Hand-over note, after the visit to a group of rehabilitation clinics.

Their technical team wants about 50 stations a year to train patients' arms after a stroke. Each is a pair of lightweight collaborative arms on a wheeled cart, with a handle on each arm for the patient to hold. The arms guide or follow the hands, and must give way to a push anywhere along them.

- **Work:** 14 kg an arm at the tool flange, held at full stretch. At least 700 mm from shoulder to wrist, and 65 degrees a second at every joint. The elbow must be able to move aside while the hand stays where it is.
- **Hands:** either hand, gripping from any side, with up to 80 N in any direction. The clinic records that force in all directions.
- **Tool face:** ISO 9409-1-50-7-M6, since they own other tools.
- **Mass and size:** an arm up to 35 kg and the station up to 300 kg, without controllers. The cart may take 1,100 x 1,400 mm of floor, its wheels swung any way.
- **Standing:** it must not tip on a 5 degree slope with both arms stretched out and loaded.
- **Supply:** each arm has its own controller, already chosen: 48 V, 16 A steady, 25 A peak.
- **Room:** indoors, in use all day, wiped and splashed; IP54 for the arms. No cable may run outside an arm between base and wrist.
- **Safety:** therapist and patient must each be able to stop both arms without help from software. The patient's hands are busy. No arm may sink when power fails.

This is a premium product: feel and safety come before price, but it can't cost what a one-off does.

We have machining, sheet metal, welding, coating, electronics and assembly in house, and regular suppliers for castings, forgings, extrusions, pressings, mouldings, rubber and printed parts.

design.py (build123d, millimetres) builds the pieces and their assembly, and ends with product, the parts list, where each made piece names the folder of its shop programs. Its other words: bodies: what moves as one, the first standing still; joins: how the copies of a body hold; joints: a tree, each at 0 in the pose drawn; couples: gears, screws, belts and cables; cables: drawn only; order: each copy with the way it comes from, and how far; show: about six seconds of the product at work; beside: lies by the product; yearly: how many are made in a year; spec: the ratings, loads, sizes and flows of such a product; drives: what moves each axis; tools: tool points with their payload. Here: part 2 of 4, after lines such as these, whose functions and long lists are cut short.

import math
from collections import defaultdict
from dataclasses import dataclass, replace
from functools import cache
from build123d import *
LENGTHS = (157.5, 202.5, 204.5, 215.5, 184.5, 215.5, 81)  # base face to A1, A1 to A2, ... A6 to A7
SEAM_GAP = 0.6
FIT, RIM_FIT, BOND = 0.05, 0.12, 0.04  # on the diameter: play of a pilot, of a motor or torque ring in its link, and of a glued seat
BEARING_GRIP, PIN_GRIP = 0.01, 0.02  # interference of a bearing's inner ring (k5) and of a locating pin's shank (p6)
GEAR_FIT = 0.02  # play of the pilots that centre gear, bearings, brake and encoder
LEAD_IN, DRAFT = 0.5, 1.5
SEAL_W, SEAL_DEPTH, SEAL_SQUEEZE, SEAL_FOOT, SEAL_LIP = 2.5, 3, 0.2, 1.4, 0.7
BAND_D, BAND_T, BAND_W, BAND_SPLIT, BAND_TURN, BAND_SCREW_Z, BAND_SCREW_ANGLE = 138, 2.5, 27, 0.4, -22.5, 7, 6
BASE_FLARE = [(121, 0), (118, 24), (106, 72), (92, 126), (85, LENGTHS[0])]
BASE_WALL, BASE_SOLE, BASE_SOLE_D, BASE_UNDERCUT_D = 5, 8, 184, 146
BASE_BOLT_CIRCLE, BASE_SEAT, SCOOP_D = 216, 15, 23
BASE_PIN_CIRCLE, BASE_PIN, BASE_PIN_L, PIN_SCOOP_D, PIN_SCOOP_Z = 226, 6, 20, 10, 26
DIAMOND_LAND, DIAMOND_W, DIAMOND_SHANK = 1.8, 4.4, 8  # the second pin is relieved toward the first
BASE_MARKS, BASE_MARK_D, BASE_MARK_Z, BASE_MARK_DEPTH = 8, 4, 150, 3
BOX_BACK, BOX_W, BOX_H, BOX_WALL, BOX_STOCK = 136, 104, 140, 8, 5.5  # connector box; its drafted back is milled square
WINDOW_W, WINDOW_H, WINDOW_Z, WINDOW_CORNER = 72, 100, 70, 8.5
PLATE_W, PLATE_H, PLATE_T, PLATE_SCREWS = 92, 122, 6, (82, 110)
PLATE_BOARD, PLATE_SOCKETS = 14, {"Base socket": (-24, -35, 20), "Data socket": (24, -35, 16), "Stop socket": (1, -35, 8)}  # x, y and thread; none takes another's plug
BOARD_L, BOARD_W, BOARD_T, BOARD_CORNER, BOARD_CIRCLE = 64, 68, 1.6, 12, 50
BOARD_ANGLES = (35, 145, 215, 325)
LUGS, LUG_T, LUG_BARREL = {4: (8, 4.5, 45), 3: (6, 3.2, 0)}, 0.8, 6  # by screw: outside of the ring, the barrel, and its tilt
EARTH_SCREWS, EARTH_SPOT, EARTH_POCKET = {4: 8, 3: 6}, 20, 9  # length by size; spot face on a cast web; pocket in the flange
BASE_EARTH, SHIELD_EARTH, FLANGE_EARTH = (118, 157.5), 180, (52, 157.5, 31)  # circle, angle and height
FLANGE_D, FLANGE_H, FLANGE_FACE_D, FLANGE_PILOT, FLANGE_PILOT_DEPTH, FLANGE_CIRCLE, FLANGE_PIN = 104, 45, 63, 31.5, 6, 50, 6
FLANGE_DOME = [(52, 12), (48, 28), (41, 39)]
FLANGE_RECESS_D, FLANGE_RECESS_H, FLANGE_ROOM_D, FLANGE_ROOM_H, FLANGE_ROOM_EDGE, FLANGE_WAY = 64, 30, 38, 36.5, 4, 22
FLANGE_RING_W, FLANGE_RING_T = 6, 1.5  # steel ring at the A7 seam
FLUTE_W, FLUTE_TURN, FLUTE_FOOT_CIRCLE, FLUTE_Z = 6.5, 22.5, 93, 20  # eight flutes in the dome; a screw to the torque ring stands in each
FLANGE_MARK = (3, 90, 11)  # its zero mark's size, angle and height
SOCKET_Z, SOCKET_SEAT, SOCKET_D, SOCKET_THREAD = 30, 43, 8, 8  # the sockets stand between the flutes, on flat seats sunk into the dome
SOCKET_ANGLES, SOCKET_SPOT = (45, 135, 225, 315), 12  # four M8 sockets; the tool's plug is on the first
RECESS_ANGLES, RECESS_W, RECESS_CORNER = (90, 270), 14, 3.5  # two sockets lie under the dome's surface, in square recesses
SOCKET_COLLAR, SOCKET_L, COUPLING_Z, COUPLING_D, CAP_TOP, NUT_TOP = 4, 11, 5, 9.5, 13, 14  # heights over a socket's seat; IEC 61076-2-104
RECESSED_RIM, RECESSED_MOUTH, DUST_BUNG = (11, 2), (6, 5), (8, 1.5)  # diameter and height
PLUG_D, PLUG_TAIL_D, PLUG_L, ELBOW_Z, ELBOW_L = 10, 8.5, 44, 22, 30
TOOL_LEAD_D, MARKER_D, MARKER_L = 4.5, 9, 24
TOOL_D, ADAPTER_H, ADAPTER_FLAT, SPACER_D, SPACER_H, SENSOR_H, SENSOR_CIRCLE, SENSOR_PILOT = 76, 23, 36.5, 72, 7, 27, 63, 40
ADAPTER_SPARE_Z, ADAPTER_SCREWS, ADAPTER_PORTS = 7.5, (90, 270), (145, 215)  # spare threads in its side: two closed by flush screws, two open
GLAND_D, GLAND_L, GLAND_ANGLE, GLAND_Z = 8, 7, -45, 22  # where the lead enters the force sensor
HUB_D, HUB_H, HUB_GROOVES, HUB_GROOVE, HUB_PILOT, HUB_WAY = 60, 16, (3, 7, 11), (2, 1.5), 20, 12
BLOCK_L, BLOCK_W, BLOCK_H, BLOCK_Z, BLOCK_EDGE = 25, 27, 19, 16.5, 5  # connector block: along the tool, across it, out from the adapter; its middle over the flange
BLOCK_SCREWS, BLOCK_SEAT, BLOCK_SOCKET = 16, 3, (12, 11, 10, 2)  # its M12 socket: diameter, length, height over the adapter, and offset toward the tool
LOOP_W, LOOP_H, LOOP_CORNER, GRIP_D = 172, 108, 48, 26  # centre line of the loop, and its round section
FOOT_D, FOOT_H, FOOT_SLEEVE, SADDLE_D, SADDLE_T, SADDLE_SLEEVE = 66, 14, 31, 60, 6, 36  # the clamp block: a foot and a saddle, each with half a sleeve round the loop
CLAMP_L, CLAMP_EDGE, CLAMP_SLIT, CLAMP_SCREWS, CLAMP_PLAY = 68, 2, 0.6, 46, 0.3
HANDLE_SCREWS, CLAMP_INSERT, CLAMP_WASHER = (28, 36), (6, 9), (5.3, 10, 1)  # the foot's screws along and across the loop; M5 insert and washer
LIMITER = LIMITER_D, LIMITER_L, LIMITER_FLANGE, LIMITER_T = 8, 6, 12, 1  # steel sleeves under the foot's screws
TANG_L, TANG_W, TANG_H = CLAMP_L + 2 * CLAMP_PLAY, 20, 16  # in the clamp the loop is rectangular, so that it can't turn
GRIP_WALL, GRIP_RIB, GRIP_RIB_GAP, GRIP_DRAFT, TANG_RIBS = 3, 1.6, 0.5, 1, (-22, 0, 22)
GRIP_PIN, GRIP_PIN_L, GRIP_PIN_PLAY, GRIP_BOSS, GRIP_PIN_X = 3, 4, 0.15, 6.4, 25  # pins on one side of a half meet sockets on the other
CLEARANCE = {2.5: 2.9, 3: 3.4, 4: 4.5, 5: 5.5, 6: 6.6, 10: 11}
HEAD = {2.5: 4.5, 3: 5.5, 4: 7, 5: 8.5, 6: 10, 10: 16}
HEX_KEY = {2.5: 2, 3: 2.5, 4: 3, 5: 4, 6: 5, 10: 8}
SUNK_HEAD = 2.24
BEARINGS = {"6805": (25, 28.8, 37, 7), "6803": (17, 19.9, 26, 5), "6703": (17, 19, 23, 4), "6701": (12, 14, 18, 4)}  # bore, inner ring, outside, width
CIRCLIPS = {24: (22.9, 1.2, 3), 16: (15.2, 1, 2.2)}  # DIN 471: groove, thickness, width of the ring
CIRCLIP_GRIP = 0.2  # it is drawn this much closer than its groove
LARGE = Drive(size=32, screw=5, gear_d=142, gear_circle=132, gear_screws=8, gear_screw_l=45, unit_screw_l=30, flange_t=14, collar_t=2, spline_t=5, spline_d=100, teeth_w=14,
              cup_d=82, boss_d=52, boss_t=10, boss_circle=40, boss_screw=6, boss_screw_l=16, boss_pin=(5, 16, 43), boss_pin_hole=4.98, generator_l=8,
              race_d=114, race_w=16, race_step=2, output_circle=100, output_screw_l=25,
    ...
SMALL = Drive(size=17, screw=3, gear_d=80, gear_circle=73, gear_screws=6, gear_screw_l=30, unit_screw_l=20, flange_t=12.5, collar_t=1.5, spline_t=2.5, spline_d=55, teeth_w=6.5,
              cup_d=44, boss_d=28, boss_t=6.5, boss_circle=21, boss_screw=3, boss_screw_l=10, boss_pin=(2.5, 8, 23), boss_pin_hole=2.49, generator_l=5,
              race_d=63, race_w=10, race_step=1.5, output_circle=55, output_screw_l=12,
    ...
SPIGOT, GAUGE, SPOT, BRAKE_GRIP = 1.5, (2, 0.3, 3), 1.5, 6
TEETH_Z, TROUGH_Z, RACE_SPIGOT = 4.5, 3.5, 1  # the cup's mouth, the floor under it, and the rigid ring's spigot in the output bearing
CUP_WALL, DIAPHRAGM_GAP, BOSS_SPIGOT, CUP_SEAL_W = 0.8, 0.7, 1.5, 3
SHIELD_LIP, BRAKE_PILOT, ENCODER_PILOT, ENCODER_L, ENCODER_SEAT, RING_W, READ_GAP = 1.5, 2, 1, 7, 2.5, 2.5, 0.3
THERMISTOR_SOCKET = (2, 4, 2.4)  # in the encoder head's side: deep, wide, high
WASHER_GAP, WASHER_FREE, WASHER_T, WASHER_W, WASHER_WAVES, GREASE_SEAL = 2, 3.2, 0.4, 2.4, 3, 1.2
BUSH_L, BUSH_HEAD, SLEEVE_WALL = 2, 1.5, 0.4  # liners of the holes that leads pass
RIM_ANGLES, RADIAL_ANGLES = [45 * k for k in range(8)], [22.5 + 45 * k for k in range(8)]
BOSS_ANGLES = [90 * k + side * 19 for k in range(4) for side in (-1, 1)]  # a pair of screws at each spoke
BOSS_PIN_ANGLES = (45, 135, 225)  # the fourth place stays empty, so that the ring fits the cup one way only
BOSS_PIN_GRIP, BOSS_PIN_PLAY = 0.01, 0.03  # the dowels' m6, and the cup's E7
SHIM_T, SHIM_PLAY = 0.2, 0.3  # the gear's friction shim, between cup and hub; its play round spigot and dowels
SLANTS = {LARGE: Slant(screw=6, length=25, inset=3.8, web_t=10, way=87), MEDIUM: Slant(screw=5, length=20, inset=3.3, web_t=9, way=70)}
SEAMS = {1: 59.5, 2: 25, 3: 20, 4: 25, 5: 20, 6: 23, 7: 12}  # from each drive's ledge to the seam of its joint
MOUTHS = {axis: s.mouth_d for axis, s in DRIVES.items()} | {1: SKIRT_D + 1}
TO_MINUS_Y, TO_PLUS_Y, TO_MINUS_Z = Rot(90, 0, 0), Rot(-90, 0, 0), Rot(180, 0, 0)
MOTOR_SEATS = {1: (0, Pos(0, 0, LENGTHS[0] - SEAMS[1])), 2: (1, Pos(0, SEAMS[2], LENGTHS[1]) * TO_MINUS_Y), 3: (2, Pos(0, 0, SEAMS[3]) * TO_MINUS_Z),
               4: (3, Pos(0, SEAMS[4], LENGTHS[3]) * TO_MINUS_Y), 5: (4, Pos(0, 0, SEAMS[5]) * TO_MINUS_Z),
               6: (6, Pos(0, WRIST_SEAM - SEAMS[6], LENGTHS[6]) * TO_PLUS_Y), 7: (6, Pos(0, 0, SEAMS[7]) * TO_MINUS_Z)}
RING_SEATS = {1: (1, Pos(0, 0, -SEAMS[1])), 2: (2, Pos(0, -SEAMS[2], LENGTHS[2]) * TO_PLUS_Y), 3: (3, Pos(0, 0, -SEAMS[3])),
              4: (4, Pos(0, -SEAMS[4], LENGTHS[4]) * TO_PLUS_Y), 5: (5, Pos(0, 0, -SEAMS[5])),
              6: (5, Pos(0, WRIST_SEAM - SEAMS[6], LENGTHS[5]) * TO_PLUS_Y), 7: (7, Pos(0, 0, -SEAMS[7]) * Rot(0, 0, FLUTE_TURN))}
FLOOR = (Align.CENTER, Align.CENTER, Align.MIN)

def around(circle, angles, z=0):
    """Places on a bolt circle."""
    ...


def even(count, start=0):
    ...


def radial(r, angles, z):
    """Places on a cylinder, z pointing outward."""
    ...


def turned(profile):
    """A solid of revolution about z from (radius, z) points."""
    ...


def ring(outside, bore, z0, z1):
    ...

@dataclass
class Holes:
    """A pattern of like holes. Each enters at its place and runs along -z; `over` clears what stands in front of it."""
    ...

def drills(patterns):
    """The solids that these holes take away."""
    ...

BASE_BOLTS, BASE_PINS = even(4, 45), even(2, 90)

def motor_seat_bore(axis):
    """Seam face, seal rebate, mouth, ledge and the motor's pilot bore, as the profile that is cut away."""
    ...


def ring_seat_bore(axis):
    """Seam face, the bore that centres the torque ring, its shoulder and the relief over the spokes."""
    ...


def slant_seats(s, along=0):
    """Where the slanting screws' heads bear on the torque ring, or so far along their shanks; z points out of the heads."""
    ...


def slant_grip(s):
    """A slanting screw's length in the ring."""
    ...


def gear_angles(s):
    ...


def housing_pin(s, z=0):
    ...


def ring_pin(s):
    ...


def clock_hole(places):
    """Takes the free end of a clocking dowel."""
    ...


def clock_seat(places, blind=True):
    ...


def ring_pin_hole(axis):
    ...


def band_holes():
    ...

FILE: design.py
def make_band():
    """Half of the band that hides the holes through which a roll joint's screws go in."""
    # A turn of sealing tape closes these holes under it
    holes = drills(band_holes())
    with BuildPart() as band:
        with BuildSketch(Plane.XZ.rotated((0, 0, BAND_SPLIT / 2))):
            with Locations((BAND_D / 2, BAND_W)):
                Rectangle(BAND_T, BAND_W - SEAM_GAP / 2, align=Align.MAX)
        revolve(axis=Axis.Z, revolution_arc=180 - BAND_SPLIT)
        add(holes, mode=Mode.SUBTRACT)
    return band.part


# ================================================================ base
PLATE_PLACE = Location(Plane((-BOX_BACK, 0, WINDOW_Z), (0, -1, 0), (-1, 0, 0)))
PLATE_SCREW_PLACES = [Pos(i * PLATE_SCREWS[0] / 2, j * PLATE_SCREWS[1] / 2) for i in (-1, 1) for j in (-1, 1)]


def flare(wall=0):
    with BuildPart() as cone:
        with BuildSketch(Plane.XZ):
            with BuildLine():
                side = Spline(*[(r - wall, z) for r, z in BASE_FLARE])
                Polyline(side @ 1, (0, LENGTHS[0]), (0, 0), side @ 0)
            make_face()
        revolve(axis=Axis.Z)
    return cone.part


def connector_box(back, width, z0, z1):
    with BuildPart() as box:
        with BuildSketch(Plane.XY.offset(z0)):
            with Locations((-back, 0)):
                RectangleRounded(back - 40, width, 8, align=(Align.MIN, Align.CENTER))
        extrude(amount=z1 - z0, taper=DRAFT)
    return box.part


def scoops(wall=0):
    """The hollows over the four bolts and the two pins; with a wall, the metal round them."""
    hollows = []
    for circle, angles, d, floor in ((BASE_BOLT_CIRCLE, BASE_BOLTS, SCOOP_D, BASE_SEAT + SPOT), (BASE_PIN_CIRCLE, BASE_PINS, PIN_SCOOP_D, PIN_SCOOP_Z)):
        low = 0 if wall else floor
        with BuildPart() as scoop:
            with BuildSketch(Plane.XY.offset(low)):
                SlotCenterPoint((10, 0), (0, 0), d + 2 * wall)
            extrude(amount=LENGTHS[0] - low, taper=-DRAFT)
        hollows += [scoop.part.moved(p) for p in around(circle, angles)]
    return hollows


def base_outside():
    return (flare() + connector_box(BOX_BACK + BOX_STOCK, BOX_W, 0, BOX_H)).cut(*scoops())


def base_room():
    """Under the ledge of the A1 drive and over it."""
    ledge, mouth = MOTOR_SEATS[1][1].position.Z, MOUTHS[1] - 6
    room = flare(BASE_WALL) + connector_box(BOX_BACK - BOX_WALL + 2, BOX_W - 2 * BASE_WALL, BASE_SOLE, BOX_H - BASE_WALL)
    metal = [ring(300, BASE_SOLE_D, -1, BASE_SOLE), ring(2 * BASE_FLARE[3][0] + 18, 0, ledge - LARGE.ledge_t - 1, ledge + 2), ring(190, mouth, LENGTHS[0] - 14, LENGTHS[0] + 1)]
    bosses = [ring(16, 0, -12, 0).moved(PLATE_PLACE * p) for p in PLATE_SCREW_PLACES]
    for solid in (*metal, *scoops(BASE_WALL), *bosses):
        room = room - solid
    return room


def base_earth():
    """In the underside of the ledge."""
    circle, angle = BASE_EARTH
    return Holes([p * TO_MINUS_Z for p in around(circle, [angle], 1 - LARGE.ledge_t)], LARGE.earth_screw, LARGE.ledge_t, "tap").at(MOTOR_SEATS[1][1])


def base_holes():
    under = [p * TO_MINUS_Z for p in around(LARGE.gear_circle, even(LARGE.gear_screws), MOTOR_SEATS[1][1].position.Z - LARGE.ledge_t + 1)]
    return [Holes(under, CLEARANCE[5], LARGE.ledge_t),
            Holes(around(BASE_BOLT_CIRCLE, BASE_BOLTS, BASE_SEAT), CLEARANCE[10], BASE_SEAT, head=(20, 0), over=5),
            Holes([p * TO_MINUS_Z for p in around(BASE_PIN_CIRCLE, BASE_PINS)], BASE_PIN, PIN_SCOOP_Z, "ream"),
            Holes([PLATE_PLACE * p for p in PLATE_SCREW_PLACES], 4, 7.5, "tap", blind=True),
            Holes(radial(BASE_FLARE[-1][0] + 2, even(BASE_MARKS, -6), BASE_MARK_Z), BASE_MARK_D, BASE_MARK_DEPTH, blind=True, over=1),
            clock_hole(housing_pin(LARGE)).at(MOTOR_SEATS[1][1]), base_earth()]


def make_base():
    profile = motor_seat_bore(1)
    under = [(BASE_UNDERCUT_D / 2, -LARGE.ledge_t - 2), (BASE_UNDERCUT_D / 2, 1 - LARGE.ledge_t), (profile[0][0], 1 - LARGE.ledge_t)]
    bore = turned([(0, under[0][1]), *under, *profile[1:], (90, profile[-1][1]), (90, SEAMS[1] + 1), (0, SEAMS[1] + 1)]).moved(MOTOR_SEATS[1][1])
    outside, room, holes = base_outside(), base_room(), drills(base_holes())
    with BuildPart() as base:
        add(outside)
        add(bore, mode=Mode.SUBTRACT)
        add(room, mode=Mode.SUBTRACT)
        split(bisect_by=Plane(PLATE_PLACE), keep=Keep.BOTTOM)
        with BuildSketch(Plane(PLATE_PLACE)):
            RectangleRounded(WINDOW_W, WINDOW_H, WINDOW_CORNER)
        extrude(amount=-BOX_WALL - 4, mode=Mode.SUBTRACT)
        add(holes, mode=Mode.SUBTRACT)
    return base.part


def connector_plate_holes():
    top = Pos(0, 0, PLATE_T)
    return [Holes([top * p for p in PLATE_SCREW_PLACES], CLEARANCE[4], PLATE_T), Holes([top * Pos(0, PLATE_BOARD) * p for p in around(BOARD_CIRCLE, BOARD_ANGLES)], 3, PLATE_T, "tap"),
            *[Holes([top * Pos(x, y)], d, PLATE_T, "tap", pitch=1) for x, y, d in PLATE_SOCKETS.values()]]


def make_connector_plate():
    holes = drills(connector_plate_holes())
    with BuildPart() as plate:
        with BuildSketch():
            RectangleRounded(PLATE_W, PLATE_H, 5)
        extrude(amount=PLATE_T)
        add(holes, mode=Mode.SUBTRACT)
    return plate.part


def make_base_socket(name):
    r = PLATE_SOCKETS[name][2] / 2
    with BuildPart() as socket:
        add(turned([(0, -10), (r, -10), (r, 0), (r + 4, 0), (r + 4, 4), (r + 1.5, 4), (r + 1.5, 22), (r - 0.5, 22), (r - 0.5, 10), (0, 10)]))
    return socket.part


def make_driver_board():
    with BuildPart() as board:
        with BuildSketch():
            RectangleRounded(BOARD_W, BOARD_L, BOARD_CORNER)
            with Locations(*around(BOARD_CIRCLE, BOARD_ANGLES)):
                Circle(1.6, mode=Mode.SUBTRACT)
        extrude(amount=BOARD_T)
    return board.part


# ================================================================ drives
SHIELD_ANGLES, BRAKE_ANGLES, ENCODER_ANGLES = even(3), even(3, 90), even(2)
LEAD_ANGLES = LEAD_ANGLE, THERMISTOR_ANGLE = 270, 90


def flange_angles(s):
    """The largest size has a second set of holes, for the screws that A1 takes from below."""
    return gear_angles(s) + even(s.gear_screws) * (s is LARGE)


def unit_screws(s, z):
    """Two M3 screws hold bearing and gear in the housing, so that the drive is handled and tested as one unit."""
    return around(s.gear_circle, even(2, s.spare_angle), z)


def housing_outside(s):
    body = (s.body_d - RIM_FIT) / 2
    return [(body - LEAD_IN, -s.body_l), (body, LEAD_IN - s.body_l), (body, 0), (s.housing_d / 2, 0), (s.housing_d / 2, s.race_z)]


def housing_collar(s):
    """From the front: it centres the gear's rigid ring."""
    pilot, mouth = (s.gear_d + GEAR_FIT) / 2, s.race_z
    return [(pilot + LEAD_IN, mouth), (pilot, mouth - LEAD_IN), (pilot, s.flange_t)]


def housing_inside(s):
    """From the rear: seats of stator, front bearing and shaft seal."""
    stator, seat, seal, z = (s.stator_d + BOND) / 2, (s.bearing_d + GEAR_FIT) / 2, s.seal[0] / 2, s.stator_z
    shoulder = s.front_bearing_z + s.bearing_w
    return [(stator + LEAD_IN, -s.body_l), (stator, LEAD_IN - s.body_l), (stator, z), (seat + 0.3, z), (seat, z + 0.3), (seat, shoulder), (seal, shoulder),
            (seal, s.seal_z + s.seal[1]), (s.journal / 2 + 1, s.seal_z + s.seal[1]), (s.journal / 2 + 1, s.flange_t)]


def housing_holes(s):
    return [Holes(around(s.gear_circle, flange_angles(s), s.flange_t), CLEARANCE[s.screw], s.flange_t), Holes(unit_screws(s, s.flange_t), 3, s.flange_t, "tap"),
            Holes([p * TO_MINUS_Z for p in around(s.shield_circle, SHIELD_ANGLES, -s.body_l)], s.shield_screw, 7, "tap", blind=True),
            clock_seat([p * TO_MINUS_Z for p in housing_pin(s)])]


def revolved_piece(profile, holes=()):
    holes = drills(holes)
    with BuildPart() as piece:
        with BuildSketch(Plane.XZ):
            Polygon(*profile, align=None)
        revolve(axis=Axis.Z)
        if holes:
            add(holes, mode=Mode.SUBTRACT)
    return piece.part


def make_motor_housing(s):
    """The trough round its nose keeps it clear of all that flexes or turns in the gear."""
    holes = drills(housing_holes(s))
    with BuildPart() as housing:
        with BuildSketch(Plane.XZ):
            Polygon(*housing_outside(s), *housing_collar(s), *housing_inside(s)[::-1], align=None)
        revolve(axis=Axis.Z)
        with BuildSketch(Plane.XY.offset(TROUGH_Z)):
            Circle(s.spline_d / 2 + 0.5)
            Circle(s.nose_d / 2, mode=Mode.SUBTRACT)
        extrude(amount=s.flange_t, mode=Mode.SUBTRACT)
        add(holes, mode=Mode.SUBTRACT)
    return housing.part


def shield_outside(s):
    spigot, boss, face = s.stator_d / 2, s.bearing_d / 2 + 2, -s.body_l
    return [(s.body_d / 2 - 0.2, s.shield_back), (s.body_d / 2 - 0.2, face), (spigot, face), (spigot, face + SPIGOT - LEAD_IN), (spigot - LEAD_IN, face + SPIGOT), (boss, face + SPIGOT),
            (boss, s.rear_bearing_z + s.bearing_w)]


def shield_recess(s):
    """From the rear: the pilot of the brake."""
    pilot = (s.brake_d + GEAR_FIT) / 2
    return [(pilot + 0.3, s.shield_back), (pilot, s.shield_back + 0.3), (pilot, s.back)]


def shield_inside(s):
    """The rear bearing slides in its seat, and a wave washer pushes it toward the front one."""
    seat, lip, floor, mouth = (s.bearing_d + GEAR_FIT) / 2, s.bearing_d / 2 - WASHER_W, s.back + SHIELD_LIP, s.rear_bearing_z + s.bearing_w
    return [(lip, s.back), (lip, floor), (seat, floor), (seat, mouth - 0.3), (seat + 0.3, mouth)]


def shield_holes(s):
    def behind(circle, angles, z=s.shield_back):
        return [p * TO_MINUS_Z for p in around(circle, angles, z)]

    through = SPIGOT - s.body_l - s.shield_back
    holes = [Holes(behind(s.shield_circle, SHIELD_ANGLES), CLEARANCE[s.shield_screw], through - SPIGOT), Holes(behind(s.brake_circle, BRAKE_ANGLES, s.back), 2.5, through - BRAKE_PILOT, "tap"),
             Holes(behind(2 * s.lead_r, LEAD_ANGLES), s.lead_hole, through), Holes(behind((s.brake_d + s.body_d) / 2, [SHIELD_EARTH]), s.earth_screw, through, "tap")]
    return holes + [Holes(behind(BOARD_CIRCLE, BOARD_ANGLES), 3, through, "tap")] * (s is SMALL)


def shield_slot(s):
    return math.floor(s.lead_hole - 0.5)


def make_rear_shield(s):
    """The ways for the leads of motor and thermistor are open to the rim: each is laid in with its plug on."""
    holes = drills(shield_holes(s))
    with BuildPart() as shield:
        with BuildSketch(Plane.XZ):
            Polygon(*shield_outside(s), *shield_inside(s)[::-1], *shield_recess(s)[::-1], align=None)
        revolve(axis=Axis.Z)
        add(holes, mode=Mode.SUBTRACT)
        with Locations(*around(2 * s.lead_r, LEAD_ANGLES, s.shield_back)):
            Box(s.body_d / 2, shield_slot(s), s.body_l, align=(Align.MIN, Align.CENTER, Align.MIN), mode=Mode.SUBTRACT)
    return shield.part


def shaft_ends(s):
    """Rear end, the brake hub's shoulder, the wave generator's shoulder, front end."""
    return s.brake_z - RING_W, s.back - 1, s.generator_z, s.boss_z - 1


def shaft_seats(s):
    """The ground seats as diameter, from, to: encoder ring with brake hub, rear bearing, front bearing with seal, wave generator."""
    rear, hub, generator, front = shaft_ends(s)
    journal = s.journal + BEARING_GRIP
    return [(s.stub_d - BOND, rear, hub), (journal, hub, s.rear_bearing_z + s.bearing_w), (journal, s.front_bearing_z, generator), (s.stub_d - GEAR_FIT, generator, front)]


def shaft_outside(s):
    (tail, rear, hub), (journal, _, inner), (_, outer, generator), (stub, _, front) = [(d / 2, z0, z1) for d, z0, z1 in shaft_seats(s)]
    seat, collar = s.rotor_seat / 2, s.rotor_seat / 2 + 1.5
    return [(tail - 0.3, rear), (tail, rear + 0.3), (tail, hub), (journal - 0.2, hub), (journal, hub + 0.4), (journal, inner), (seat, inner),
            (seat, s.rotor_front), (collar, s.rotor_front), (collar, outer - 1.5), (seat, outer - 1.5), (seat, outer), (journal, outer),
            (journal, generator - 0.4), (journal - 0.2, generator), (stub, generator), (stub, front - 0.3), (stub - 0.3, front)]


def clip_groove(s):
    """Diameter and width."""
    return CIRCLIPS[s.stub_d][0], CIRCLIPS[s.stub_d][1] + 0.1


def make_rotor_shaft(s):
    """Hollow, with a flat for the brake's hub, and a flat and a circlip's groove for the wave generator; both slide on by hand."""
    (rear, hub, generator, front), (groove, width) = shaft_ends(s), clip_groove(s)
    with BuildPart() as shaft:
        with BuildSketch(Plane.XZ):
            Polygon(*shaft_outside(s), (s.shaft_bore / 2, front), (s.shaft_bore / 2, rear), align=None)
            with Locations((groove / 2, s.clip_z)):
                Rectangle(2, width, align=Align.MIN, mode=Mode.SUBTRACT)
        revolve(axis=Axis.Z)
        for z0, z1 in ((rear, hub), (generator, front)):
            with Locations((s.flat, 0, z0)):
                Box(2, s.stub_d, z1 - z0, align=(Align.MIN, Align.CENTER, Align.MIN), mode=Mode.SUBTRACT)
    return shaft.part


def torque_ring_outside(s):
    foot, rim = s.output_pilot / 2 + s.collar_t, (s.ring_d - RIM_FIT) / 2
    return [(foot, s.race_top + 0.5), (foot, s.rim_z - LEAD_IN), (foot + LEAD_IN, s.rim_z), (rim, s.rim_z), (rim, s.top - LEAD_IN), (rim - LEAD_IN, s.top)]


def torque_ring_inside(s):
    """From the rear: pilots on the output bearing's inner ring and on the cup's boss, the way for the leads, the seat of their bush."""
    race, cup, boss, way, bush = (s.output_pilot + GEAR_FIT) / 2, s.window_d / 2, (s.boss_pilot + GEAR_FIT) / 2, s.tube_bore / 2 + 0.5, (s.bush_d + BOND) / 2
    low, floor = s.race_top + 0.5, s.rim_z + BOSS_SPIGOT + 0.5
    return [(race + 0.3, low), (race, low + 0.3), (race, s.output_z), (cup, s.output_z), (cup, s.hub_z), (boss + 0.3, s.hub_z), (boss, s.hub_z + 0.3), (boss, floor), (way, floor),
            (way, s.top - BUSH_L), (bush, s.top - BUSH_L), (bush, s.top)]


def boss_pins(s, z):
    return around(s.boss_pin[2], BOSS_PIN_ANGLES, z)


def torque_ring_holes(s):
    """Screws to the output bearing and to the cup, the spokes' eyes, threads for the next link, its dowel, the cup's dowels, and the slanting screws."""
    def sunk_heads(circle, angles, screw, seat, floor):
        return Holes(around(circle, angles, s.top), CLEARANCE[screw], s.top - floor + 0.5, head=(HEAD[screw] + 0.5, s.top - seat))

    holes = [sunk_heads(s.output_circle, RADIAL_ANGLES, s.screw, s.top - s.screw - 0.5, s.output_z), sunk_heads(s.boss_circle, BOSS_ANGLES, s.boss_screw, s.boss_z + s.boss_screw_l, s.rim_z),
             Holes(around(s.eye_circle, even(4), s.top), s.spoke_eye, s.rim_t), Holes(around(s.gear_circle, RIM_ANGLES, s.top), s.screw, s.rim_t, "tap"),
             clock_seat(ring_pin(s), blind=s is not SMALL), Holes(boss_pins(s, s.top), s.boss_pin_hole, s.rim_t, "ream")]
    if s in SLANTS:
        bore = CLEARANCE[SLANTS[s].screw]
        holes.append(Holes(slant_seats(s), bore, slant_grip(s) + bore / 2 + 0.2))
    return holes


def torque_ring_windows(s):
    with BuildSketch(Plane.XY.offset(s.rim_z)) as windows:
        Circle(s.window_d / 2 - 0.2)
        Circle(s.hub_d / 2, mode=Mode.SUBTRACT)
        Rectangle(s.ring_d, s.spoke_w, mode=Mode.SUBTRACT)
        Rectangle(s.spoke_w, s.ring_d, mode=Mode.SUBTRACT)
        fillet(windows.vertices(), s.window_corner)
    return windows.sketch


def make_torque_ring(s):
    """A hub on the gear's cup, four pierced spokes that carry the gauges, and a solid rim between the output bearing and the next link.

    The two larger rims have eight flats on their lower edge, for the heads of the slanting screws."""
    windows, holes = torque_ring_windows(s), drills(torque_ring_holes(s))
    with BuildPart() as sensor:
        with BuildSketch(Plane.XZ):
            Polygon(*torque_ring_outside(s), *torque_ring_inside(s)[::-1], align=None)
        revolve(axis=Axis.Z)
        extrude(windows, amount=s.rim_t, mode=Mode.SUBTRACT)
        if s in SLANTS:
            with Locations(*slant_seats(s)):
                Box(4 * SLANTS[s].inset, s.ring_d / 2, s.rim_t, align=FLOOR, mode=Mode.SUBTRACT)
        add(holes, mode=Mode.SUBTRACT)
    return sensor.part


def tube_profile(s):
    """From the rear: the seat of bearing and encoder ring, the body between two shoulders, the seat in the cup's boss; then the bore."""
    rear, front, shoulder = s.tube_bearing_z - 0.2, s.rim_z + BOSS_SPIGOT, s.output_ring_z + RING_W
    tail, r, head, bore = (s.tube_seat + BEARING_GRIP) / 2, s.tube_d / 2, (s.tube_seat - BOND) / 2, s.tube_bore / 2
    return [(tail - 0.3, rear), (tail, rear + 0.3), (tail, shoulder), (r, shoulder), (r, s.boss_z), (head, s.boss_z), (head, front - 0.3), (head - 0.3, front),
            (bore + 0.3, front), (bore, front - 0.3), (bore, rear + 0.3), (bore + 0.3, rear)]


def make_cable_tube(s):
    """Turns with the gear's cup and runs in a bearing at its rear end, next to the output encoder's ring. It keeps the leads off the rotor shaft."""
    return revolved_piece(tube_profile(s))


# ---------------------------------------------------------------- bought parts of a drive
def make_stator(s):
    return ring(s.stator_d, s.stator_bore, s.stator_back, s.stator_z)


def make_rotor(s):
    return ring(s.stator_bore - 1, s.rotor_seat + BOND, s.rear_bearing_z + s.bearing_w + 0.5, s.rotor_front)


def make_bearing_ring(name, outer):
    bore, split_d, outside, width = BEARINGS[name]
    return ring(outside, split_d + 0.1, 0, width) if outer else ring(split_d, bore, 0, width)


def make_shaft_seal(s):
    r, out, w = s.journal / 2, s.seal[0] / 2, s.seal[1]
    return turned([(r + 0.8, 0), (out, 0), (out, w), (out - 0.8, w), (out - 0.8, 1), (r + 1.2, 1), (r + 1, w - 0.5), (r, w - 1)])


def make_seam_seal(mouth):
    """A foot and a thin slanting lip, drawn as fitted; free, the lip stands 0.8 past the next link's face. It presses with 0.01 N a millimetre and drags with 0.1 Nm at most."""
    inside, outside, tip = mouth / 2 + 0.1, mouth / 2 + SEAL_W, SEAL_DEPTH + SEAM_GAP + SEAL_SQUEEZE
    return turned([(inside, 0), (outside, 0), (outside, SEAL_FOOT), (inside + SEAL_LIP, SEAL_FOOT), (outside, tip - 0.3), (outside - 0.3, tip), (inside, SEAL_FOOT + 0.1)])


def make_grease_seal(s):
    """Stretched over the cable tube, it backs on the cup's boss and presses on the end of the rotor shaft, so that no grease creeps along its bore to the brake."""
    tube, lip = 0.97 * s.tube_d / 2, s.flat - 0.2
    return turned([(tube, 0), (tube, -0.6), (lip - 0.5, -GREASE_SEAL), (lip, -GREASE_SEAL), (lip, 0)])


def make_cup_seal(s):
    """Keeps the gear's grease from the gauges. It turns with both bearing and cup, so its lip does not rub."""
    r, out = s.cup_d / 2, s.window_d / 2
    return turned([(out, 0), (out, -CUP_SEAL_W), (out - 0.5, -CUP_SEAL_W), (out - 0.5, -0.6), (r + 0.7, -0.6), (r + 0.3, -2.2), (r, -2), (r + 0.4, 0)])


def make_wave_washer(s):
    """A split ring of three waves, drawn 0.2 higher than its pocket."""
    rise, r = (WASHER_GAP + 0.2 - WASHER_T) / 2, (s.bearing_d - WASHER_W) / 2 - 0.2
    with BuildPart() as washer:
        for angle in range(10, 351, 10):
            with BuildSketch(Plane.XZ.rotated((0, 0, angle))):
                with Locations((r, WASHER_T / 2 + rise * (1 + math.sin(math.radians(WASHER_WAVES * angle))))):
                    Rectangle(WASHER_W, WASHER_T)
        loft()
    return washer.part

def make_circlip(s):
    groove, thickness, width = CIRCLIPS[s.stub_d]
    with BuildPart() as clip:
        with BuildSketch():
            Circle(groove / 2 + width)
            Circle((groove - CIRCLIP_GRIP) / 2, mode=Mode.SUBTRACT)
            Rectangle(groove, 2, align=(Align.MIN, Align.CENTER), mode=Mode.SUBTRACT)
        extrude(amount=thickness)
    return clip.part


def make_flexspline(s):
    """A long cup with teeth at its mouth. Only its thick boss bears on the torque ring; the diaphragm is free on both sides."""
    mouth, bottom, boss, bore, pilot, end = TEETH_Z, s.rim_z - DIAPHRAGM_GAP, s.boss_d / 2, s.tube_seat / 2, s.boss_pilot / 2, s.rim_z + BOSS_SPIGOT
    profile = [(s.cup_bore / 2, mouth), (s.cup_d / 2, mouth), (s.cup_d / 2, bottom), (boss, bottom), (boss, s.rim_z), (pilot, s.rim_z), (pilot, end), (bore, end),
               (bore, s.boss_z), (boss, s.boss_z), (boss, bottom - CUP_WALL), (s.cup_bore / 2, bottom - CUP_WALL)]
    pins = Holes(boss_pins(s, s.rim_z), s.boss_pin[0] + BOSS_PIN_PLAY, s.boss_pin[1] / 2 + 0.5, blind=True)
    return revolved_piece(profile, [Holes(around(s.boss_circle, BOSS_ANGLES, s.rim_z), s.boss_screw, s.boss_t), pins])


def make_friction_shim(s):
    """A steel foil with diamond grains on both faces, which bite into cup and hub, so that the two do not slip within the dowels' play."""
    with BuildPart() as shim:
        with BuildSketch(Plane.XY.offset(s.rim_z)):
            Circle(s.boss_d / 2)
            Circle((s.boss_pilot + SHIM_PLAY) / 2, mode=Mode.SUBTRACT)
            with Locations(*around(s.boss_circle, BOSS_ANGLES)):
                Circle(CLEARANCE[s.boss_screw] / 2, mode=Mode.SUBTRACT)
            with Locations(*boss_pins(s, 0)):
                Circle((s.boss_pin[0] + SHIM_PLAY) / 2, mode=Mode.SUBTRACT)
        extrude(amount=SHIM_T)
    return shim.part


def raceway(s, play):
    r, z = s.race_d / 2 - play, s.race_z + s.race_w / 2
    return [(r, z - 2.5), (r + 2.5, z), (r, z + 2.5)]


def make_output_bearing_outer(s):
    top = s.race_top
    holes = [Holes(around(s.gear_circle, gear_angles(s), top), CLEARANCE[s.screw], s.race_w), Holes(unit_screws(s, top), CLEARANCE[3], s.race_w)]
    holes += [Holes(around(s.gear_circle, even(s.gear_screws), top), s.screw, s.race_w)] * (s is LARGE)
    pilot, floor = (s.race_pilot + GEAR_FIT) / 2, s.race_z + RACE_SPIGOT + 0.2
    return revolved_piece([(s.race_d / 2, top), (s.gear_d / 2, top), (s.gear_d / 2, s.race_z), (pilot, s.race_z), (pilot, floor), (s.race_d / 2, floor), *raceway(s, 0)], holes)


def make_output_bearing_inner(s):
    r, pilot, bore, bottom = s.race_d / 2 - 0.05, s.output_pilot / 2, s.window_d / 2, s.race_z + 0.5
    profile = [(r, s.race_top), (pilot, s.race_top), (pilot, s.output_z), (bore, s.output_z), (bore, bottom), (r, bottom), *raceway(s, 0.05)]
    return revolved_piece(profile, [Holes(around(s.output_circle, RADIAL_ANGLES, s.output_z), s.screw, s.output_z - bottom)])


def make_circular_spline(s):
    """The rigid ring, relieved over its teeth, with a flange as wide as the output bearing and a spigot that centres it there."""
    bore, body, rim, spigot, lip, tip = s.cup_d / 2 + 0.1, s.spline_d / 2, s.gear_d / 2, s.race_pilot / 2, s.race_d / 2 + 0.2, s.race_z + RACE_SPIGOT
    profile = [(bore, TEETH_Z), (body, TEETH_Z), (body, s.flange_t), (rim - 0.3, s.flange_t), (rim, s.flange_t + 0.3), (rim, s.race_z), (spigot, s.race_z), (spigot, tip - 0.3),
               (spigot - 0.3, tip), (lip, tip), (lip, s.race_z), (bore + 1, s.race_z), (bore + 1, s.teeth_top), (bore, s.teeth_top)]
    return revolved_piece(profile, [Holes(around(s.gear_circle, flange_angles(s), s.race_z), CLEARANCE[s.screw], s.spline_t), Holes(unit_screws(s, s.race_z), CLEARANCE[3], s.spline_t)])


def flatted_hub(s, profile):
    """A wheel whose bore has the flat of the rotor shaft."""
    with BuildPart() as wheel:
        with BuildSketch(Plane.XZ):
            Polygon(*profile, align=None)
        revolve(axis=Axis.Z)
        with BuildSketch():
            Circle(s.stub_d / 2)
            with Locations((s.flat + 0.02, 0)):
                Rectangle(2, s.stub_d, align=(Align.MIN, Align.CENTER), mode=Mode.SUBTRACT)
        extrude(amount=100, both=True, mode=Mode.SUBTRACT)
    return wheel.part


def make_wave_generator(s):
    """A bell over the nose of the motor housing, with a lead-in for the cup's mouth."""
    r, hub, plate = s.cup_bore / 2 - 0.05, s.stub_d / 2 + 3, s.generator_z + 3
    dish = max(s.nose_d / 2 + 0.7, r - 7)
    return flatted_hub(s, [(0, s.generator_z), (dish, s.generator_z), (dish, TEETH_Z), (r, TEETH_Z), (r, s.teeth_top - 1), (r - 1, s.teeth_top), (r - 3, s.teeth_top), (r - 3, plate),
                           (hub, plate), (hub, s.clip_z), (0, s.clip_z)])


def make_brake(s):
    """Coil, armature and pressure plate round the friction disc; a recess in its back centres the encoder."""
    bore, room, pilot, floor = s.stub_d / 2 + 3.3, s.brake_circle / 2 - 2.7, s.encoder_bore / 2 + ENCODER_PILOT + GEAR_FIT / 2, s.brake_z + ENCODER_PILOT + 0.2
    profile = [(bore, s.back), (s.brake_d / 2, s.back), (s.brake_d / 2, s.brake_z), (pilot, s.brake_z), (pilot, floor), (bore, floor),
               (bore, s.back - 4.1), (room, s.back - 4.1), (room, s.back - 1.9), (bore, s.back - 1.9)]
    mounts = Holes([p * TO_MINUS_Z for p in around(s.brake_circle, BRAKE_ANGLES, s.brake_z)], CLEARANCE[2.5], s.brake_l, head=(5, s.brake_l - BRAKE_GRIP))
    return revolved_piece(profile, [mounts, Holes([p * TO_MINUS_Z for p in around(s.encoder_circle, ENCODER_ANGLES, s.brake_z)], 2.5, 4.5)])


def make_brake_disc(s):
    hub, r = s.stub_d / 2 + 3, s.brake_circle / 2 - 3
    return flatted_hub(s, [(0, s.back - 1), (hub, s.back - 1), (hub, s.back - 2), (r, s.back - 2), (r, s.back - 4), (hub, s.back - 4), (hub, s.back - 7), (0, s.back - 7)])


def thermistor_socket(s):
    """Its floor; z points outward."""
    return radial(s.encoder_d / 2 - THERMISTOR_SOCKET[0], [THERMISTOR_ANGLE], s.encoder_z + 3)[0]


def make_encoder_head(s):
    """A spigot for the brake, read heads round both rings, a socket for the motor's thermistor, and a boss with the seats of the cable tube's bearing and of the rear bush."""
    bore, seat, bush = s.encoder_bore / 2, (BEARINGS[s.tube_bearing][2] + GEAR_FIT) / 2, (s.bush_d + BOND) / 2
    pilot, nose, step = bore + ENCODER_PILOT, s.brake_z + ENCODER_PILOT, s.tail_z + BUSH_L
    profile = [(bore, nose), (pilot, nose), (pilot, s.brake_z), (s.encoder_d / 2, s.brake_z), (s.encoder_d / 2, s.encoder_z), (seat + 2, s.encoder_z), (seat + 2, s.tail_z),
               (bush, s.tail_z), (bush, step), (seat, step), (seat, s.output_ring_z), (bore, s.output_ring_z)]
    body = revolved_piece(profile, [Holes([p * TO_MINUS_Z for p in around(s.encoder_circle, ENCODER_ANGLES, s.encoder_z)], CLEARANCE[2.5], ENCODER_L, head=(5, ENCODER_SEAT))])
    with BuildPart() as head:
        add(body)
        with Locations(thermistor_socket(s)):
            Box(*THERMISTOR_SOCKET[::-1], align=FLOOR, mode=Mode.SUBTRACT)
    return head.part


def make_encoder_ring(s, output):
    """The output ring's hub spaces the inner ring of the tube's bearing."""
    r, bore, hub, z = s.encoder_bore / 2 - READ_GAP, (s.tube_seat + BOND) / 2, BEARINGS[s.tube_bearing][1] / 2 - 0.2, s.output_ring_z
    if output:
        return turned([(bore, z), (hub, z), (hub, z + 0.5), (r, z + 0.5), (r, z + RING_W), (bore, z + RING_W)])
    return ring(2 * r, s.stub_d, s.brake_z - RING_W, s.brake_z - 0.3)


def make_cable_bush(s):
    """One at each mouth of a drive. Each is fast to the link whose leads bend over it, so that nothing slides there."""
    way, r = s.tube_bore / 2, s.bush_d / 2
    with BuildPart() as bush:
        with BuildSketch(Plane.XZ) as section:
            Polygon((way, -BUSH_L), (r, -BUSH_L), (r, 0), (r + 0.7, 0), (r + 0.7, BUSH_HEAD), (way, BUSH_HEAD), align=None)
            fillet(section.vertices().group_by(Axis.Y)[-1].sort_by(Axis.X)[0], 2)
        revolve(axis=Axis.Z)
    return bush.part


def make_lead_sleeve(s):
    return ring(s.lead_hole - BOND, s.lead_hole - 2 * SLEEVE_WALL, 0, BRAKE_PILOT + s.shield_t + SPIGOT)


def make_strain_gauge():
    with BuildPart() as gauge:
        Box(*GAUGE, align=(Align.CENTER, Align.MIN, Align.CENTER))
    return gauge.part


# ================================================================ flange and tool
FLANGE_ANGLES, ADAPTER_ANGLES, SENSOR_ANGLES = even(8)[1:], even(4, 45), even(4, 22.5)
HANDLE_SCREW_PLACES = [Pos(i * HANDLE_SCREWS[1] / 2, j * HANDLE_SCREWS[0] / 2) for i in (-1, 1) for j in (-1, 1)]
BLOCK_PLACE = radial(ADAPTER_FLAT, [0], BLOCK_Z)[0]
BLOCK_SCREW_PLACES = [Pos(0, side * BLOCK_SCREWS / 2) for side in (-1, 1)]
GLAND_PLACE = radial(TOOL_D / 2 + GLAND_L, [GLAND_ANGLE], GLAND_Z)[0]
FLUTE_ANGLES = [a + FLUTE_TURN for a in RIM_ANGLES]
FLANGE_SHOULDER, FLANGE_SCREW_SEAT = SMALL.top - SEAMS[7], SMALL.top + SMALL.web_t - SEAMS[7]
FLUTES = [(SMALL.gear_circle / 2, FLANGE_SCREW_SEAT), (FLUTE_FOOT_CIRCLE / 2, FLUTE_Z)]  # a flute's two steps: the radius at which each starts, and its floor


def flange_inside():
    """From the seam to the tool face."""
    _, *seat = [(r, z - SEAMS[7]) for r, z in ring_seat_bore(7)]
    recess, room, way, pilot, floor = FLANGE_RECESS_D / 2, FLANGE_ROOM_D / 2, FLANGE_WAY / 2, FLANGE_PILOT / 2, FLANGE_H - FLANGE_PILOT_DEPTH
    return [*seat[::-1], (recess, FLANGE_SHOULDER + 2), (recess, FLANGE_RECESS_H), (room + FLANGE_ROOM_EDGE, FLANGE_RECESS_H), (room, FLANGE_RECESS_H + FLANGE_ROOM_EDGE),
            (room, FLANGE_ROOM_H), (way, FLANGE_ROOM_H), (way, floor), (pilot, floor), (pilot, FLANGE_H - LEAD_IN), (pilot + LEAD_IN, FLANGE_H)]


def flange_earth():
    circle, angle, floor = FLANGE_EARTH
    return Holes([p * TO_MINUS_Z for p in around(circle, [angle], FLANGE_RECESS_H)], SMALL.earth_screw, floor - FLANGE_RECESS_H + 6, "tap", blind=True, head=(EARTH_POCKET, floor - FLANGE_RECESS_H))


def flange_holes():
    """Tool bolts and pin, screws and dowel of the torque ring, zero mark and earth screw."""
    mark_d, mark_angle, mark_z = FLANGE_MARK
    return [Holes(around(FLANGE_CIRCLE, FLANGE_ANGLES, FLANGE_H), 6, 10, "tap", blind=True), Holes(around(FLANGE_CIRCLE, [0], FLANGE_H), FLANGE_PIN, 7, "ream", blind=True),
            Holes(around(SMALL.gear_circle, FLUTE_ANGLES, FLANGE_SCREW_SEAT), CLEARANCE[SMALL.screw], SMALL.web_t), ring_pin_hole(7).at(RING_SEATS[7][1]),
            Holes(radial(FLANGE_D / 2, [mark_angle], mark_z), mark_d, BASE_MARK_DEPTH, blind=True), flange_earth()]


def socket_holes(angles, spot=0):
    """M8 x 1, from the sockets' seats through to the room for the leads."""
    return Holes(radial(SOCKET_SEAT, angles, SOCKET_Z), SOCKET_D, SOCKET_THREAD + 1.5, "tap", blind=True, pitch=1, head=(spot, 0) if spot else None, over=FLANGE_D / 2 - SOCKET_SEAT if spot else 0)


def flange_rim():
    """From the seam to the dome, with the seat of the steel ring."""
    seat, step = (FLANGE_D - BOND) / 2 - FLANGE_RING_T, SEAM_GAP / 2 + FLANGE_RING_W
    return [(seat, SEAM_GAP / 2), (seat, step), (FLANGE_D / 2, step), FLANGE_DOME[0]]


def flange_neck():
    """From the tool face to the dome."""
    r = FLANGE_FACE_D / 2
    return [(r - LEAD_IN, FLANGE_H), (r, FLANGE_H - LEAD_IN), (r, FLANGE_DOME[-1][1]), FLANGE_DOME[-1]]


def make_flange_ring():
    return ring(FLANGE_D, FLANGE_D - 2 * FLANGE_RING_T, 0, FLANGE_RING_W)


def make_media_flange():
    inside, holes = flange_inside(), drills([*flange_holes(), socket_holes(SOCKET_ANGLES, SOCKET_SPOT), socket_holes(RECESS_ANGLES)])
    with BuildPart() as flange:
        with BuildSketch(Plane.XZ):
            with BuildLine():
                Polyline(*flange_rim()[::-1], *inside, *flange_neck())
                ThreePointArc(*FLANGE_DOME)
            make_face()
        revolve(axis=Axis.Z)
        for start, floor in FLUTES:
            with BuildSketch(Plane.XY.offset(floor)):
                with Locations(*around(2 * start, FLUTE_ANGLES)):
                    SlotCenterPoint((10, 0), (0, 0), FLUTE_W)
            extrude(amount=FLANGE_H, mode=Mode.SUBTRACT)
        with BuildSketch(*map(Plane, socket_holes(RECESS_ANGLES).places)):
            RectangleRounded(RECESS_W, RECESS_W, RECESS_CORNER)
        extrude(amount=FLANGE_D / 2, mode=Mode.SUBTRACT)
        add(holes, mode=Mode.SUBTRACT)
    return flange.part


def adapter_profile():
    """Outside and inside, each from the flange side; z = 0 lies on the flange."""
    r, pilot = TOOL_D / 2, (FLANGE_PILOT - FIT) / 2
    outside = [(pilot - LEAD_IN, -4), (pilot, LEAD_IN - 4), (pilot, 0), (r - 1, 0), (r, 1), (r, ADAPTER_H - LEAD_IN), (r - LEAD_IN, ADAPTER_H)]
    return outside, [(FLANGE_WAY / 2, -4), (FLANGE_WAY / 2, ADAPTER_H - 3), (SENSOR_PILOT / 2 - 4, ADAPTER_H - 3), (SENSOR_PILOT / 2 - 4, ADAPTER_H - LEAD_IN), (SENSOR_PILOT / 2 - 4 + LEAD_IN, ADAPTER_H)]


def adapter_holes():
    return [Holes(around(FLANGE_CIRCLE, ADAPTER_ANGLES, ADAPTER_H), CLEARANCE[6], ADAPTER_H, head=(11, ADAPTER_H - 12)), Holes(around(SENSOR_CIRCLE, SENSOR_ANGLES, ADAPTER_H), 4, 9.5, "tap", blind=True),
            Holes([p * TO_MINUS_Z for p in around(FLANGE_CIRCLE, [0])], FLANGE_PIN, 7, "ream", blind=True),
            Holes([BLOCK_PLACE * p for p in BLOCK_SCREW_PLACES], 2.5, 5, "tap", blind=True)]


def adapter_spares():
    return [Holes(radial(TOOL_D / 2 - 0.3, ADAPTER_SCREWS, ADAPTER_SPARE_Z), 4, 9, "tap", blind=True, sink=SUNK_HEAD * 4, over=0.3),
            Holes(radial(TOOL_D / 2, ADAPTER_PORTS, ADAPTER_SPARE_Z), 4, 6, "tap", blind=True)]


def make_tool_adapter():
    (outside, inside), holes = adapter_profile(), drills(adapter_holes() + adapter_spares())
    with BuildPart() as adapter:
        with BuildSketch(Plane.XZ):
            Polygon(*outside, *inside[::-1], align=None)
        revolve(axis=Axis.Z)
        split(bisect_by=Plane(BLOCK_PLACE), keep=Keep.BOTTOM)
        add(holes, mode=Mode.SUBTRACT)
    return adapter.part


def spacer_profile():
    r, spigot, collar = SPACER_D / 2, (SENSOR_PILOT - 8 - FIT) / 2, (SENSOR_PILOT - FIT) / 2
    outside = [(spigot - LEAD_IN, -2), (spigot, LEAD_IN - 2), (spigot, 0), (r, 0), (r, SPACER_H), (collar, SPACER_H), (collar, SPACER_H + 2 - LEAD_IN), (collar - LEAD_IN, SPACER_H + 2)]
    return outside, [(FLANGE_WAY / 2, -2), (FLANGE_WAY / 2, SPACER_H + 2)]


def spacer_holes():
    return [Holes(around(SENSOR_CIRCLE, SENSOR_ANGLES, SPACER_H), CLEARANCE[4], SPACER_H)]


def make_sensor_spacer():
    outside, inside = spacer_profile()
    return revolved_piece(outside + inside[::-1], spacer_holes())


def hub_profile():
    r, pilot, (width, depth) = HUB_D / 2, (HUB_PILOT - FIT) / 2, HUB_GROOVE
    grooves = [p for z in HUB_GROOVES for p in ((r, z), (r - depth, z), (r - depth, z + width), (r, z + width))]
    outside = [(pilot - LEAD_IN, -2), (pilot, LEAD_IN - 2), (pilot, 0), (r, 0), *grooves, (r, HUB_H), (pilot, HUB_H), (pilot, HUB_H + 2 - LEAD_IN), (pilot - LEAD_IN, HUB_H + 2)]
    return outside, [(HUB_WAY / 2, -2), (HUB_WAY / 2, HUB_H + 2)]


def hub_holes():
    return [Holes([Pos(0, 0, HUB_H) * p for p in HANDLE_SCREW_PLACES], CLEARANCE[5], HUB_H)]


def make_handle_hub():
    outside, inside = hub_profile()
    return revolved_piece(outside + inside[::-1], hub_holes())


def loop_body(wall=0):
    """Half of the loop on z = 0, with its tang at the origin; with a wall, the hollow under it."""
    with BuildPart() as loop:
        with BuildLine() as line:
            FilletPolyline((1, 0), (LOOP_W / 2, 0), (LOOP_W / 2, LOOP_H), (-LOOP_W / 2, LOOP_H), (-LOOP_W / 2, 0), (-1, 0), radius=LOOP_CORNER)
        with BuildSketch(Plane.YZ.offset(1)):
            Circle(GRIP_D / 2 - wall)
            split(bisect_by=Plane.XZ, keep=Keep.BOTTOM)
        sweep(path=line.line)
        with BuildSketch():
            Rectangle(TANG_L + 2 * wall, 2 * GRIP_D)
        extrude(amount=GRIP_D, taper=-GRIP_DRAFT, mode=Mode.SUBTRACT)
        with BuildSketch():
            Rectangle(TANG_L + 2 * wall + 1, TANG_H - 2 * wall)
        extrude(amount=TANG_W / 2 - wall, taper=GRIP_DRAFT)
    return loop.part


def grip_stations(side):
    """Where a half has its pins (1) or its sockets (-1), each on a cross rib; x runs along the grip."""
    return [Pos(side * LOOP_W / 2, LOOP_H / 2) * Rot(0, 0, 90), Pos(side * GRIP_PIN_X, LOOP_H)]


def grip_pins():
    """They stand on the inside of the grip, and reach past its rim."""
    r, lean, top = GRIP_PIN / 2, math.tan(math.radians(GRIP_DRAFT / 2)), GRIP_D / 2 - 1
    pin = turned([(0, -GRIP_PIN_L), (r - LEAD_IN, -GRIP_PIN_L), (r + (LEAD_IN - GRIP_PIN_L) * lean, LEAD_IN - GRIP_PIN_L), (r + top * lean, top), (0, top)])
    return [pin.moved(p) for p in grip_stations(1)]


def loop_room():
    """The hollow of a half, between its ribs, pins and sockets."""
    hollow, pins, depth = loop_body(GRIP_WALL), grip_pins(), GRIP_D / 2 - GRIP_WALL
    with BuildPart() as room:
        add(hollow)
        with BuildSketch(Plane.XY.offset(GRIP_RIB_GAP)):
            with Locations(*grip_stations(1), *grip_stations(-1), *[Pos(x, 0) for x in TANG_RIBS]):
                Rectangle(GRIP_RIB, GRIP_D)
            with Locations(*grip_stations(-1)):
                Circle(GRIP_BOSS / 2)
        extrude(amount=depth + 1, taper=-GRIP_DRAFT, mode=Mode.SUBTRACT)
        with BuildSketch():
            with Locations(*grip_stations(-1)):
                Circle((GRIP_PIN + GRIP_PIN_PLAY) / 2)
        extrude(amount=depth - 0.5, taper=GRIP_DRAFT / 2)
        add(pins, mode=Mode.SUBTRACT)
    return room.part


def make_handle():
    """One of the two like shells of a loop. They are cemented rim to rim."""
    # The round grip is hollow and has a seam in its middle plane
    outer, room, pins = loop_body(), loop_room(), grip_pins()
    with BuildPart() as shell:
        add(outer)
        add(room, mode=Mode.SUBTRACT)
        add(pins)
    return shell.part


CLAMP_SCREW_PLACES = around(CLAMP_SCREWS, even(2))


def clamp_body(d, sleeve, z0, z1):
    """A disc and the sleeve that lies along y, less the seat of the tang; the loop's centre line is z = 0.

    The seat's floor follows the tang's draft, so that it bears all over."""
    half, high = TANG_W / 2 + CLAMP_PLAY, TANG_H / 2
    edge = high - half * math.tan(math.radians(GRIP_DRAFT))
    with BuildPart() as body:
        with BuildSketch(Plane.XY.offset(z0)):
            Circle(d / 2)
        extrude(amount=z1 - z0)
        fillet(body.faces().sort_by(Axis.Z)[-1].edges(), CLAMP_EDGE)
        with BuildSketch(Plane.XZ):
            Circle(sleeve / 2)
        extrude(amount=CLAMP_L / 2, both=True)
        with BuildSketch(Plane.XZ):
            Polygon((0, -high), (half, -edge), (half, edge), (0, high), (-half, edge), (-half, -edge), align=None)
        extrude(amount=CLAMP_L, both=True, mode=Mode.SUBTRACT)
    return body.part


def make_clamp_foot():
    """Stands on the hub, on z = 0, and takes the lower half of the tang."""
    body = clamp_body(FOOT_D, FOOT_SLEEVE, -FOOT_H, 0).moved(Pos(0, 0, FOOT_H))
    holes = drills([Holes([Pos(0, 0, LIMITER_L) * p for p in HANDLE_SCREW_PLACES], LIMITER_D + 0.1, LIMITER_L, head=(LIMITER_FLANGE + 0.5, 0), over=FOOT_H),
                    Holes([TO_MINUS_Z], HUB_PILOT + 0.4, 2.5), Holes([Pos(0, 0, FOOT_H) * p for p in CLAMP_SCREW_PLACES], CLAMP_INSERT[0], CLAMP_INSERT[1] + 2)])
    with BuildPart() as foot:
        add(body)
        split(bisect_by=Plane.XY)
        split(bisect_by=Plane.XY.offset(FOOT_H), keep=Keep.BOTTOM)
        add(holes, mode=Mode.SUBTRACT)
    return foot.part


def saddle_holes():
    return Holes([Pos(0, 0, CLAMP_SLIT + SADDLE_T) * p for p in CLAMP_SCREW_PLACES], CLEARANCE[5], SADDLE_T, head=(CLAMP_WASHER[1] + 0.6, 0), over=SADDLE_SLEEVE / 2)


def make_clamp_saddle():
    """Bears on the tang alone: a slit stays open between it and the foot, and two screws draw it down."""
    body, holes = clamp_body(SADDLE_D, SADDLE_SLEEVE, CLAMP_SLIT, CLAMP_SLIT + SADDLE_T), drills([saddle_holes()])
    with BuildPart() as saddle:
        add(body)
        split(bisect_by=Plane.XY.offset(CLAMP_SLIT))
        add(holes, mode=Mode.SUBTRACT)
    return saddle.part


def make_limiter(screw, outside, length, flange, thickness):
    """Takes a screw's preload past the plastic, down to the metal under it."""
    bore, top = CLEARANCE[screw] / 2, length + thickness
    return turned([(bore, 0), (outside / 2, 0), (outside / 2, length), (flange / 2, length), (flange / 2, top), (bore, top)])


def make_force_sensor():
    r = TOOL_D / 2
    profile = [(0, 2.5), (SENSOR_PILOT / 2, 2.5), (SENSOR_PILOT / 2, 0), (r, 0), (r, 17), (r - 1, 17), (r - 1, 18), (r, 18), (r, SENSOR_H - 1), (r - 1, SENSOR_H),
               (HUB_PILOT / 2, SENSOR_H), (HUB_PILOT / 2, SENSOR_H - 2.5), (0, SENSOR_H - 2.5)]
    body = revolved_piece(profile, [Holes(around(SENSOR_CIRCLE, SENSOR_ANGLES, SENSOR_H), CLEARANCE[4], SENSOR_H, head=(8, 17)),
                                    Holes([Pos(0, 0, SENSOR_H) * p for p in HANDLE_SCREW_PLACES], 5, 9)])
    with BuildPart() as sensor:
        add(body)
        with BuildSketch(Plane(GLAND_PLACE)):
            RegularPolygon(GLAND_D / 2, 6)
        extrude(amount=-GLAND_L - 1)
    return sensor.part


def block_holes():
    return Holes([Pos(0, 0, BLOCK_H) * p for p in BLOCK_SCREW_PLACES], CLEARANCE[2.5], BLOCK_H, head=(5, BLOCK_SEAT))


def make_socket_block():
    """A passive module with a spare M12 socket for other tools; it stands on z = 0, and x points to the wrist."""
    holes, (d, length, height, offset) = drills([block_holes()]), BLOCK_SOCKET
    with BuildPart() as block:
        Box(BLOCK_L, BLOCK_W, BLOCK_H, align=FLOOR)
        fillet(block.edges().filter_by(Axis.Y).group_by(Axis.Z)[-1], BLOCK_EDGE)
        chamfer([edge for end in (0, -1) for edge in block.faces().sort_by(Axis.Y)[end].edges() if edge.center().Z > 0], LEAD_IN)
        with Locations(Pos(-offset, BLOCK_W / 2, height) * TO_PLUS_Y):
            Cylinder(d / 2, length, align=FLOOR)
            with Locations((0, 0, 2)):
                Cylinder(d / 2 - 1.5, length, align=FLOOR, mode=Mode.SUBTRACT)
        add(holes, mode=Mode.SUBTRACT)
    return block.part


def make_flange_socket():
    """M8 x 1 panel socket; its collar bears on z = 0."""
    r = SOCKET_D / 2
    return turned([(0, -SOCKET_THREAD), (r, -SOCKET_THREAD), (r, 0), (r + 1, 0), (r + 1, SOCKET_COLLAR), (r, SOCKET_COLLAR), (r, SOCKET_L), (0, SOCKET_L)])


def make_recessed_socket():
    """A push-pull socket whose contacts lie behind its rim."""
    r, (rim, top), (mouth, depth) = SOCKET_D / 2, RECESSED_RIM, RECESSED_MOUTH
    return turned([(0, -SOCKET_THREAD), (r, -SOCKET_THREAD), (r, 0), (rim / 2, 0), (rim / 2, top - LEAD_IN), (rim / 2 - LEAD_IN, top), (mouth / 2, top), (mouth / 2, top - depth), (0, top - depth)])


def make_dust_bung():
    """Its head lies on the recessed socket's rim. Drawn as moulded, 3% over the mouth."""
    r, tip, (head, top) = RECESSED_MOUTH[0] / 2 + 0.1, 1 - RECESSED_MOUTH[1], DUST_BUNG
    return turned([(0, tip), (r - LEAD_IN, tip), (r, tip + 0.8), (r, 0), (head / 2, 0), (head / 2, top - LEAD_IN), (head / 2 - LEAD_IN, top), (0, top)])


def make_coupling(top):
    """What screws onto an M8 socket: a dust cap, or a plug's knurled nut."""
    r, outside = SOCKET_D / 2, COUPLING_D / 2
    return turned([(r, COUPLING_Z), (outside, COUPLING_Z), (outside, top - LEAD_IN), (outside - LEAD_IN, top), (0, top), (0, SOCKET_L), (r, SOCKET_L)])


PLUG_OUTLETS = {"Angled plug": Pos(-ELBOW_L, 0, ELBOW_Z) * Rot(0, -90, 0), "Straight plug": Pos(0, 0, PLUG_L)}


def make_plug(angled):
    """The moulded body behind the nut."""
    heel = (PLUG_D / 2 + LEAD_IN) * angled
    with BuildPart() as plug:
        with Locations((0, 0, NUT_TOP)):
            Cylinder((PLUG_D - angled) / 2, ELBOW_Z - NUT_TOP, align=FLOOR)
        with Locations(Pos(heel, 0, ELBOW_Z) * Rot(0, -90 * angled, 0)):
            Cone(PLUG_D / 2, PLUG_TAIL_D / 2, ELBOW_L + heel if angled else PLUG_L - ELBOW_Z, align=FLOOR)
    return plug.part


def make_marker_sleeve():
    """Sits on the lead behind its plug."""
    return ring(MARKER_D, TOOL_LEAD_D, 0, MARKER_L)


# ================================================================ standard parts
def make_screw(standard, d, length):
    head, tip = HEAD[d] / 2, 0.12 * d
    top = [(0, d), (head - 0.1 * d, d), (head, 0.9 * d), (head, 0), (d / 2, 0)] if standard == "ISO4762" else [(0, 0), (SUNK_HEAD * d / 2, 0), (d / 2, -0.62 * d)]
    with BuildPart() as screw:
        with BuildSketch(Plane.XZ):
            Polygon(*top, (d / 2, tip - length), (d / 2 - tip, -length), (0, -length), align=None)
        revolve(axis=Axis.Z)
        with BuildSketch(Plane.XY.offset(top[0][1])):
            RegularPolygon(HEX_KEY[d] / 2 * (1 if standard == "ISO4762" else 0.8), 6, major_radius=False)
        extrude(amount=-0.45 * d, mode=Mode.SUBTRACT)
    return screw.part


def make_dowel(d, length):
    return turned([(0, 0), (0.4 * d, 0), (d / 2, 0.1 * d), (d / 2, length - 0.1 * d), (0.4 * d, length), (0, length)])


def make_diamond_pin():
    """Its thicker shank is pressed into the bracket, and the base covers its shoulder; its upper half bears on two lands only, across y."""
    shank, r, half, lead = (DIAMOND_SHANK + PIN_GRIP) / 2, BASE_PIN / 2, BASE_PIN_L / 2, 0.6
    with BuildPart() as pin:
        add(turned([(0, 0), (shank - lead, 0), (shank, lead), (shank, half), (r, half), (r, BASE_PIN_L - lead), (r - lead, BASE_PIN_L), (0, BASE_PIN_L)]))
        with BuildSketch(Plane.XY.offset(half)):
            Circle(BASE_PIN)
            Polygon(*[(i * x, i * y) for i in (1, -1) for x, y in ((DIAMOND_W / 2, 0), (DIAMOND_LAND / 2, BASE_PIN / 2), (-DIAMOND_LAND / 2, BASE_PIN / 2))], align=None, mode=Mode.SUBTRACT)
        extrude(amount=BASE_PIN_L, mode=Mode.SUBTRACT)
    return pin.part


def make_boss_pin(s):
    """Half of it is pressed into the torque ring's hub; the other half slides into the cup's boss."""
    return make_dowel(s.boss_pin[0] + BOSS_PIN_GRIP, s.boss_pin[1])


def lug_barrel(screw):
    """The foot of a ring lug's barrel; z points along it."""
    outside, barrel, tilt = LUGS[screw]
    return Pos(outside / 2 + 1.5, 0, barrel / 2 * math.cos(math.radians(tilt)) + 0.2) * Rot(0, 90 - tilt, 0)
